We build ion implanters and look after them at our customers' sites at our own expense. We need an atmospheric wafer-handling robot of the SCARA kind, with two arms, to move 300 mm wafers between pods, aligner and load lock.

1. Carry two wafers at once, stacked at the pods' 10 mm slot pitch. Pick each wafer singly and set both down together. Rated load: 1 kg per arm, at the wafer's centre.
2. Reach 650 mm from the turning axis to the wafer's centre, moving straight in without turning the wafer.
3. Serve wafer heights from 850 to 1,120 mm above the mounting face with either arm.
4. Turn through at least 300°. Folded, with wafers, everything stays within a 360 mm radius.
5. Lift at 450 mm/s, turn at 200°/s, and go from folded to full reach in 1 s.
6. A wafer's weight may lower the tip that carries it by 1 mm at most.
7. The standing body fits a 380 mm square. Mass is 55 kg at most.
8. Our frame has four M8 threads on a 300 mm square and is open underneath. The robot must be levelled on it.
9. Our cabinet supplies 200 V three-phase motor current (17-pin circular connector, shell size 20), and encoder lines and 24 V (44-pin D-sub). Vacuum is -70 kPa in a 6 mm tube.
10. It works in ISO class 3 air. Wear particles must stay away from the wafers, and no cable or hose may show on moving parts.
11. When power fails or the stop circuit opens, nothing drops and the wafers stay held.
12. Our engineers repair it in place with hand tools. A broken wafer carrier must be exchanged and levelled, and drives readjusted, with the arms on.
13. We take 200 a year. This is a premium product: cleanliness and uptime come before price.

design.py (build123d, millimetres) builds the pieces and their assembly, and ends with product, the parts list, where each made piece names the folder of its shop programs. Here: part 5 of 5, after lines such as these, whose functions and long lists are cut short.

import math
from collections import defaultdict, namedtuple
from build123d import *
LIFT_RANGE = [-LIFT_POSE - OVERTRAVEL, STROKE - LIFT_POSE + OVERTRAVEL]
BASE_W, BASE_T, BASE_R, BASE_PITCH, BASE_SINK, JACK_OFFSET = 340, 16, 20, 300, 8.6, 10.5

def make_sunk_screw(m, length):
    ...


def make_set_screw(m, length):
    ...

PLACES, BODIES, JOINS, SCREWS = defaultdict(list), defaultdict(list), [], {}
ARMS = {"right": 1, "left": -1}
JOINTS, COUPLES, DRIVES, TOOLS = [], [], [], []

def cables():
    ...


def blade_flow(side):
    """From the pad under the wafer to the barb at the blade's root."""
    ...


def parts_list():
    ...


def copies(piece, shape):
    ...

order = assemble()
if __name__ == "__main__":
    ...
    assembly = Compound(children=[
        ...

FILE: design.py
        *copies("Set screw M3x5", make_set_screw(3, 5)),  # Set screw M3x5
        *copies("Set screw M4x5", make_set_screw(4, 5)),  # Set screw M4x5
        *copies("Set screw M4x6", make_set_screw(4, 6)),  # Set screw M4x6
        *copies("Sunk screw M2.5x6", make_sunk_screw(2.5, 6)),  # Sunk screw M2.5x6
        *copies("Sunk screw M2.5x8", make_sunk_screw(2.5, 8)),  # Sunk screw M2.5x8
        *copies("Sunk screw M2.5x10", make_sunk_screw(2.5, 10)),  # Sunk screw M2.5x10
        *copies("Sunk screw M3x8", make_sunk_screw(3, 8)),  # Sunk screw M3x8
        *copies("Sunk screw M3x10", make_sunk_screw(3, 10)),  # Sunk screw M3x10
        *copies("Sunk screw M3x14", make_sunk_screw(3, 14)),  # Sunk screw M3x14
        *copies("Sunk screw M4x16", make_sunk_screw(4, 16)),  # Sunk screw M4x16
        *copies("Sunk screw M5x16", make_sunk_screw(5, 16)),  # Sunk screw M5x16
    ])

    product = {
        "name": "Dual-arm atmospheric wafer robot",
        "yearly": 200,
        "pieces": parts_list(),
        "bodies": dict(BODIES),
        "joins": JOINS,
        "joints": JOINTS,
        "stops": [{"joint": "lift", "at": LIFT_RANGE[0], "between": ["Cheek-1", "Stopper bolt-1"]},
                  {"joint": "lift", "at": LIFT_RANGE[1], "between": ["Carriage deck-1", "Stopper bolt-3"]}],
        "couples": COUPLES,
        "drives": DRIVES,
        # The two blades pass each other empty, or with a wafer on the upper one, and go out together with two.
        # Interlock: a wafer on the lower blade stands in the way of the upper hand's riser once that leads by 147 mm. While the lower vacuum switch reads "held",
        # the controller lets the upper hand lead by 140 at most, so single wafers are picked upper first and put down lower first. It is not among the ranges
        "tools": TOOLS,
        # The controller stands in its own cabinet. Its two-channel stop circuit halts the axes, closes the brake and cuts the motor rails;
        # the valves are open without current, so the wafers stay held. The breakers of the motor rails and the fuse of the brake rail are there too.
        # Motor rails, 200 V three-phase from four servo amplifiers, by the power connector (13 A a pin, 0.75 mm2 cores) and the orange cables:
        #   lift 1.6 A (5.8 peak), turn 0.9 A (3.2 peak), each arm limited by its amplifier to 0.27 A (0.45 peak).
        # Earth: one core to each motor's case, and one pin to the base plate. From there green and yellow leads run to both uprights, the carriage deck
        #   and the turret floor, each between two studs with tooth washers on bare spots. Covers, panel and top frame are bonded by screws in bare threads,
        #   column and turret housing by their bare faces on the turret floor. The arms hold no wires.
        # Encoder rail, 5 V 0.6 A from the amplifiers, by the signal connector and the four grey cables.
        # Control rail, 24 V 0.5 A from the controller, by the signal connector to the junction board's 14-way socket and its resettable 1 A fuse:
        #   two valves (42 mA each) on Q1 and Q2, the fan (150 mA), four optical, two proximity and two vacuum switches, each on its own socket and black lead.
        # Brake rail, 24 V 0.3 A through the stop circuit, switched by Q3 to the brake in the lift motor, by a socket that no other plug fits; a two-way suppressor across the coil lets it close at once.
        # Vacuum, -70 kPa: inlet, filter, manifold; from each valve one blue tube to its switch and one through the chain and three rotary unions to its blade.
        # The harness takes the turn in a slack coil, 850 long between its two clamps, and the lift in the chain below; its braided sleeve is left off
        "cables": cables(),
        "order": order,
        "show": [{"move": {"lift": 140, "turn": -90}, "seconds": 0.7},
                 {"move": {"left shoulder": 112}, "seconds": 0.7},
                 {"move": {"lift": 144}, "seconds": 0.2},
                 {"move": {"left shoulder": 0}, "seconds": 0.7},
                 {"move": {"lift": -50, "turn": 85}, "seconds": 1.2},
                 {"move": {"right shoulder": 112}, "seconds": 0.7},
                 {"move": {"lift": -46}, "seconds": 0.2},
                 {"move": {"right shoulder": 0}, "seconds": 0.7},
                 {"move": {"lift": 4, "turn": 0}, "seconds": 0.6},
                 {"move": {"left shoulder": 112, "right shoulder": 112}, "seconds": 0.7},
                 {"move": {"lift": 0}, "seconds": 0.2},
                 {"move": {"left shoulder": 0, "right shoulder": 0}, "seconds": 0.7}],
        "stands": False,
        "mounted": ["Base plate-1"],  # on the tool's frame, which is open under the fan
        "spec": {"grams": 42000,
                 "mates": [["Base plate-1", f"holes {BASE_PITCH}"]],
                 "loads": [{"on": tool["on"], "newtons": 10 * tool["payload_kg"], "way": [0, 0, -1], "at": tool["at"]} for tool in TOOLS],
                 "flows": [blade_flow(side) for side in ARMS.values()]},
    }
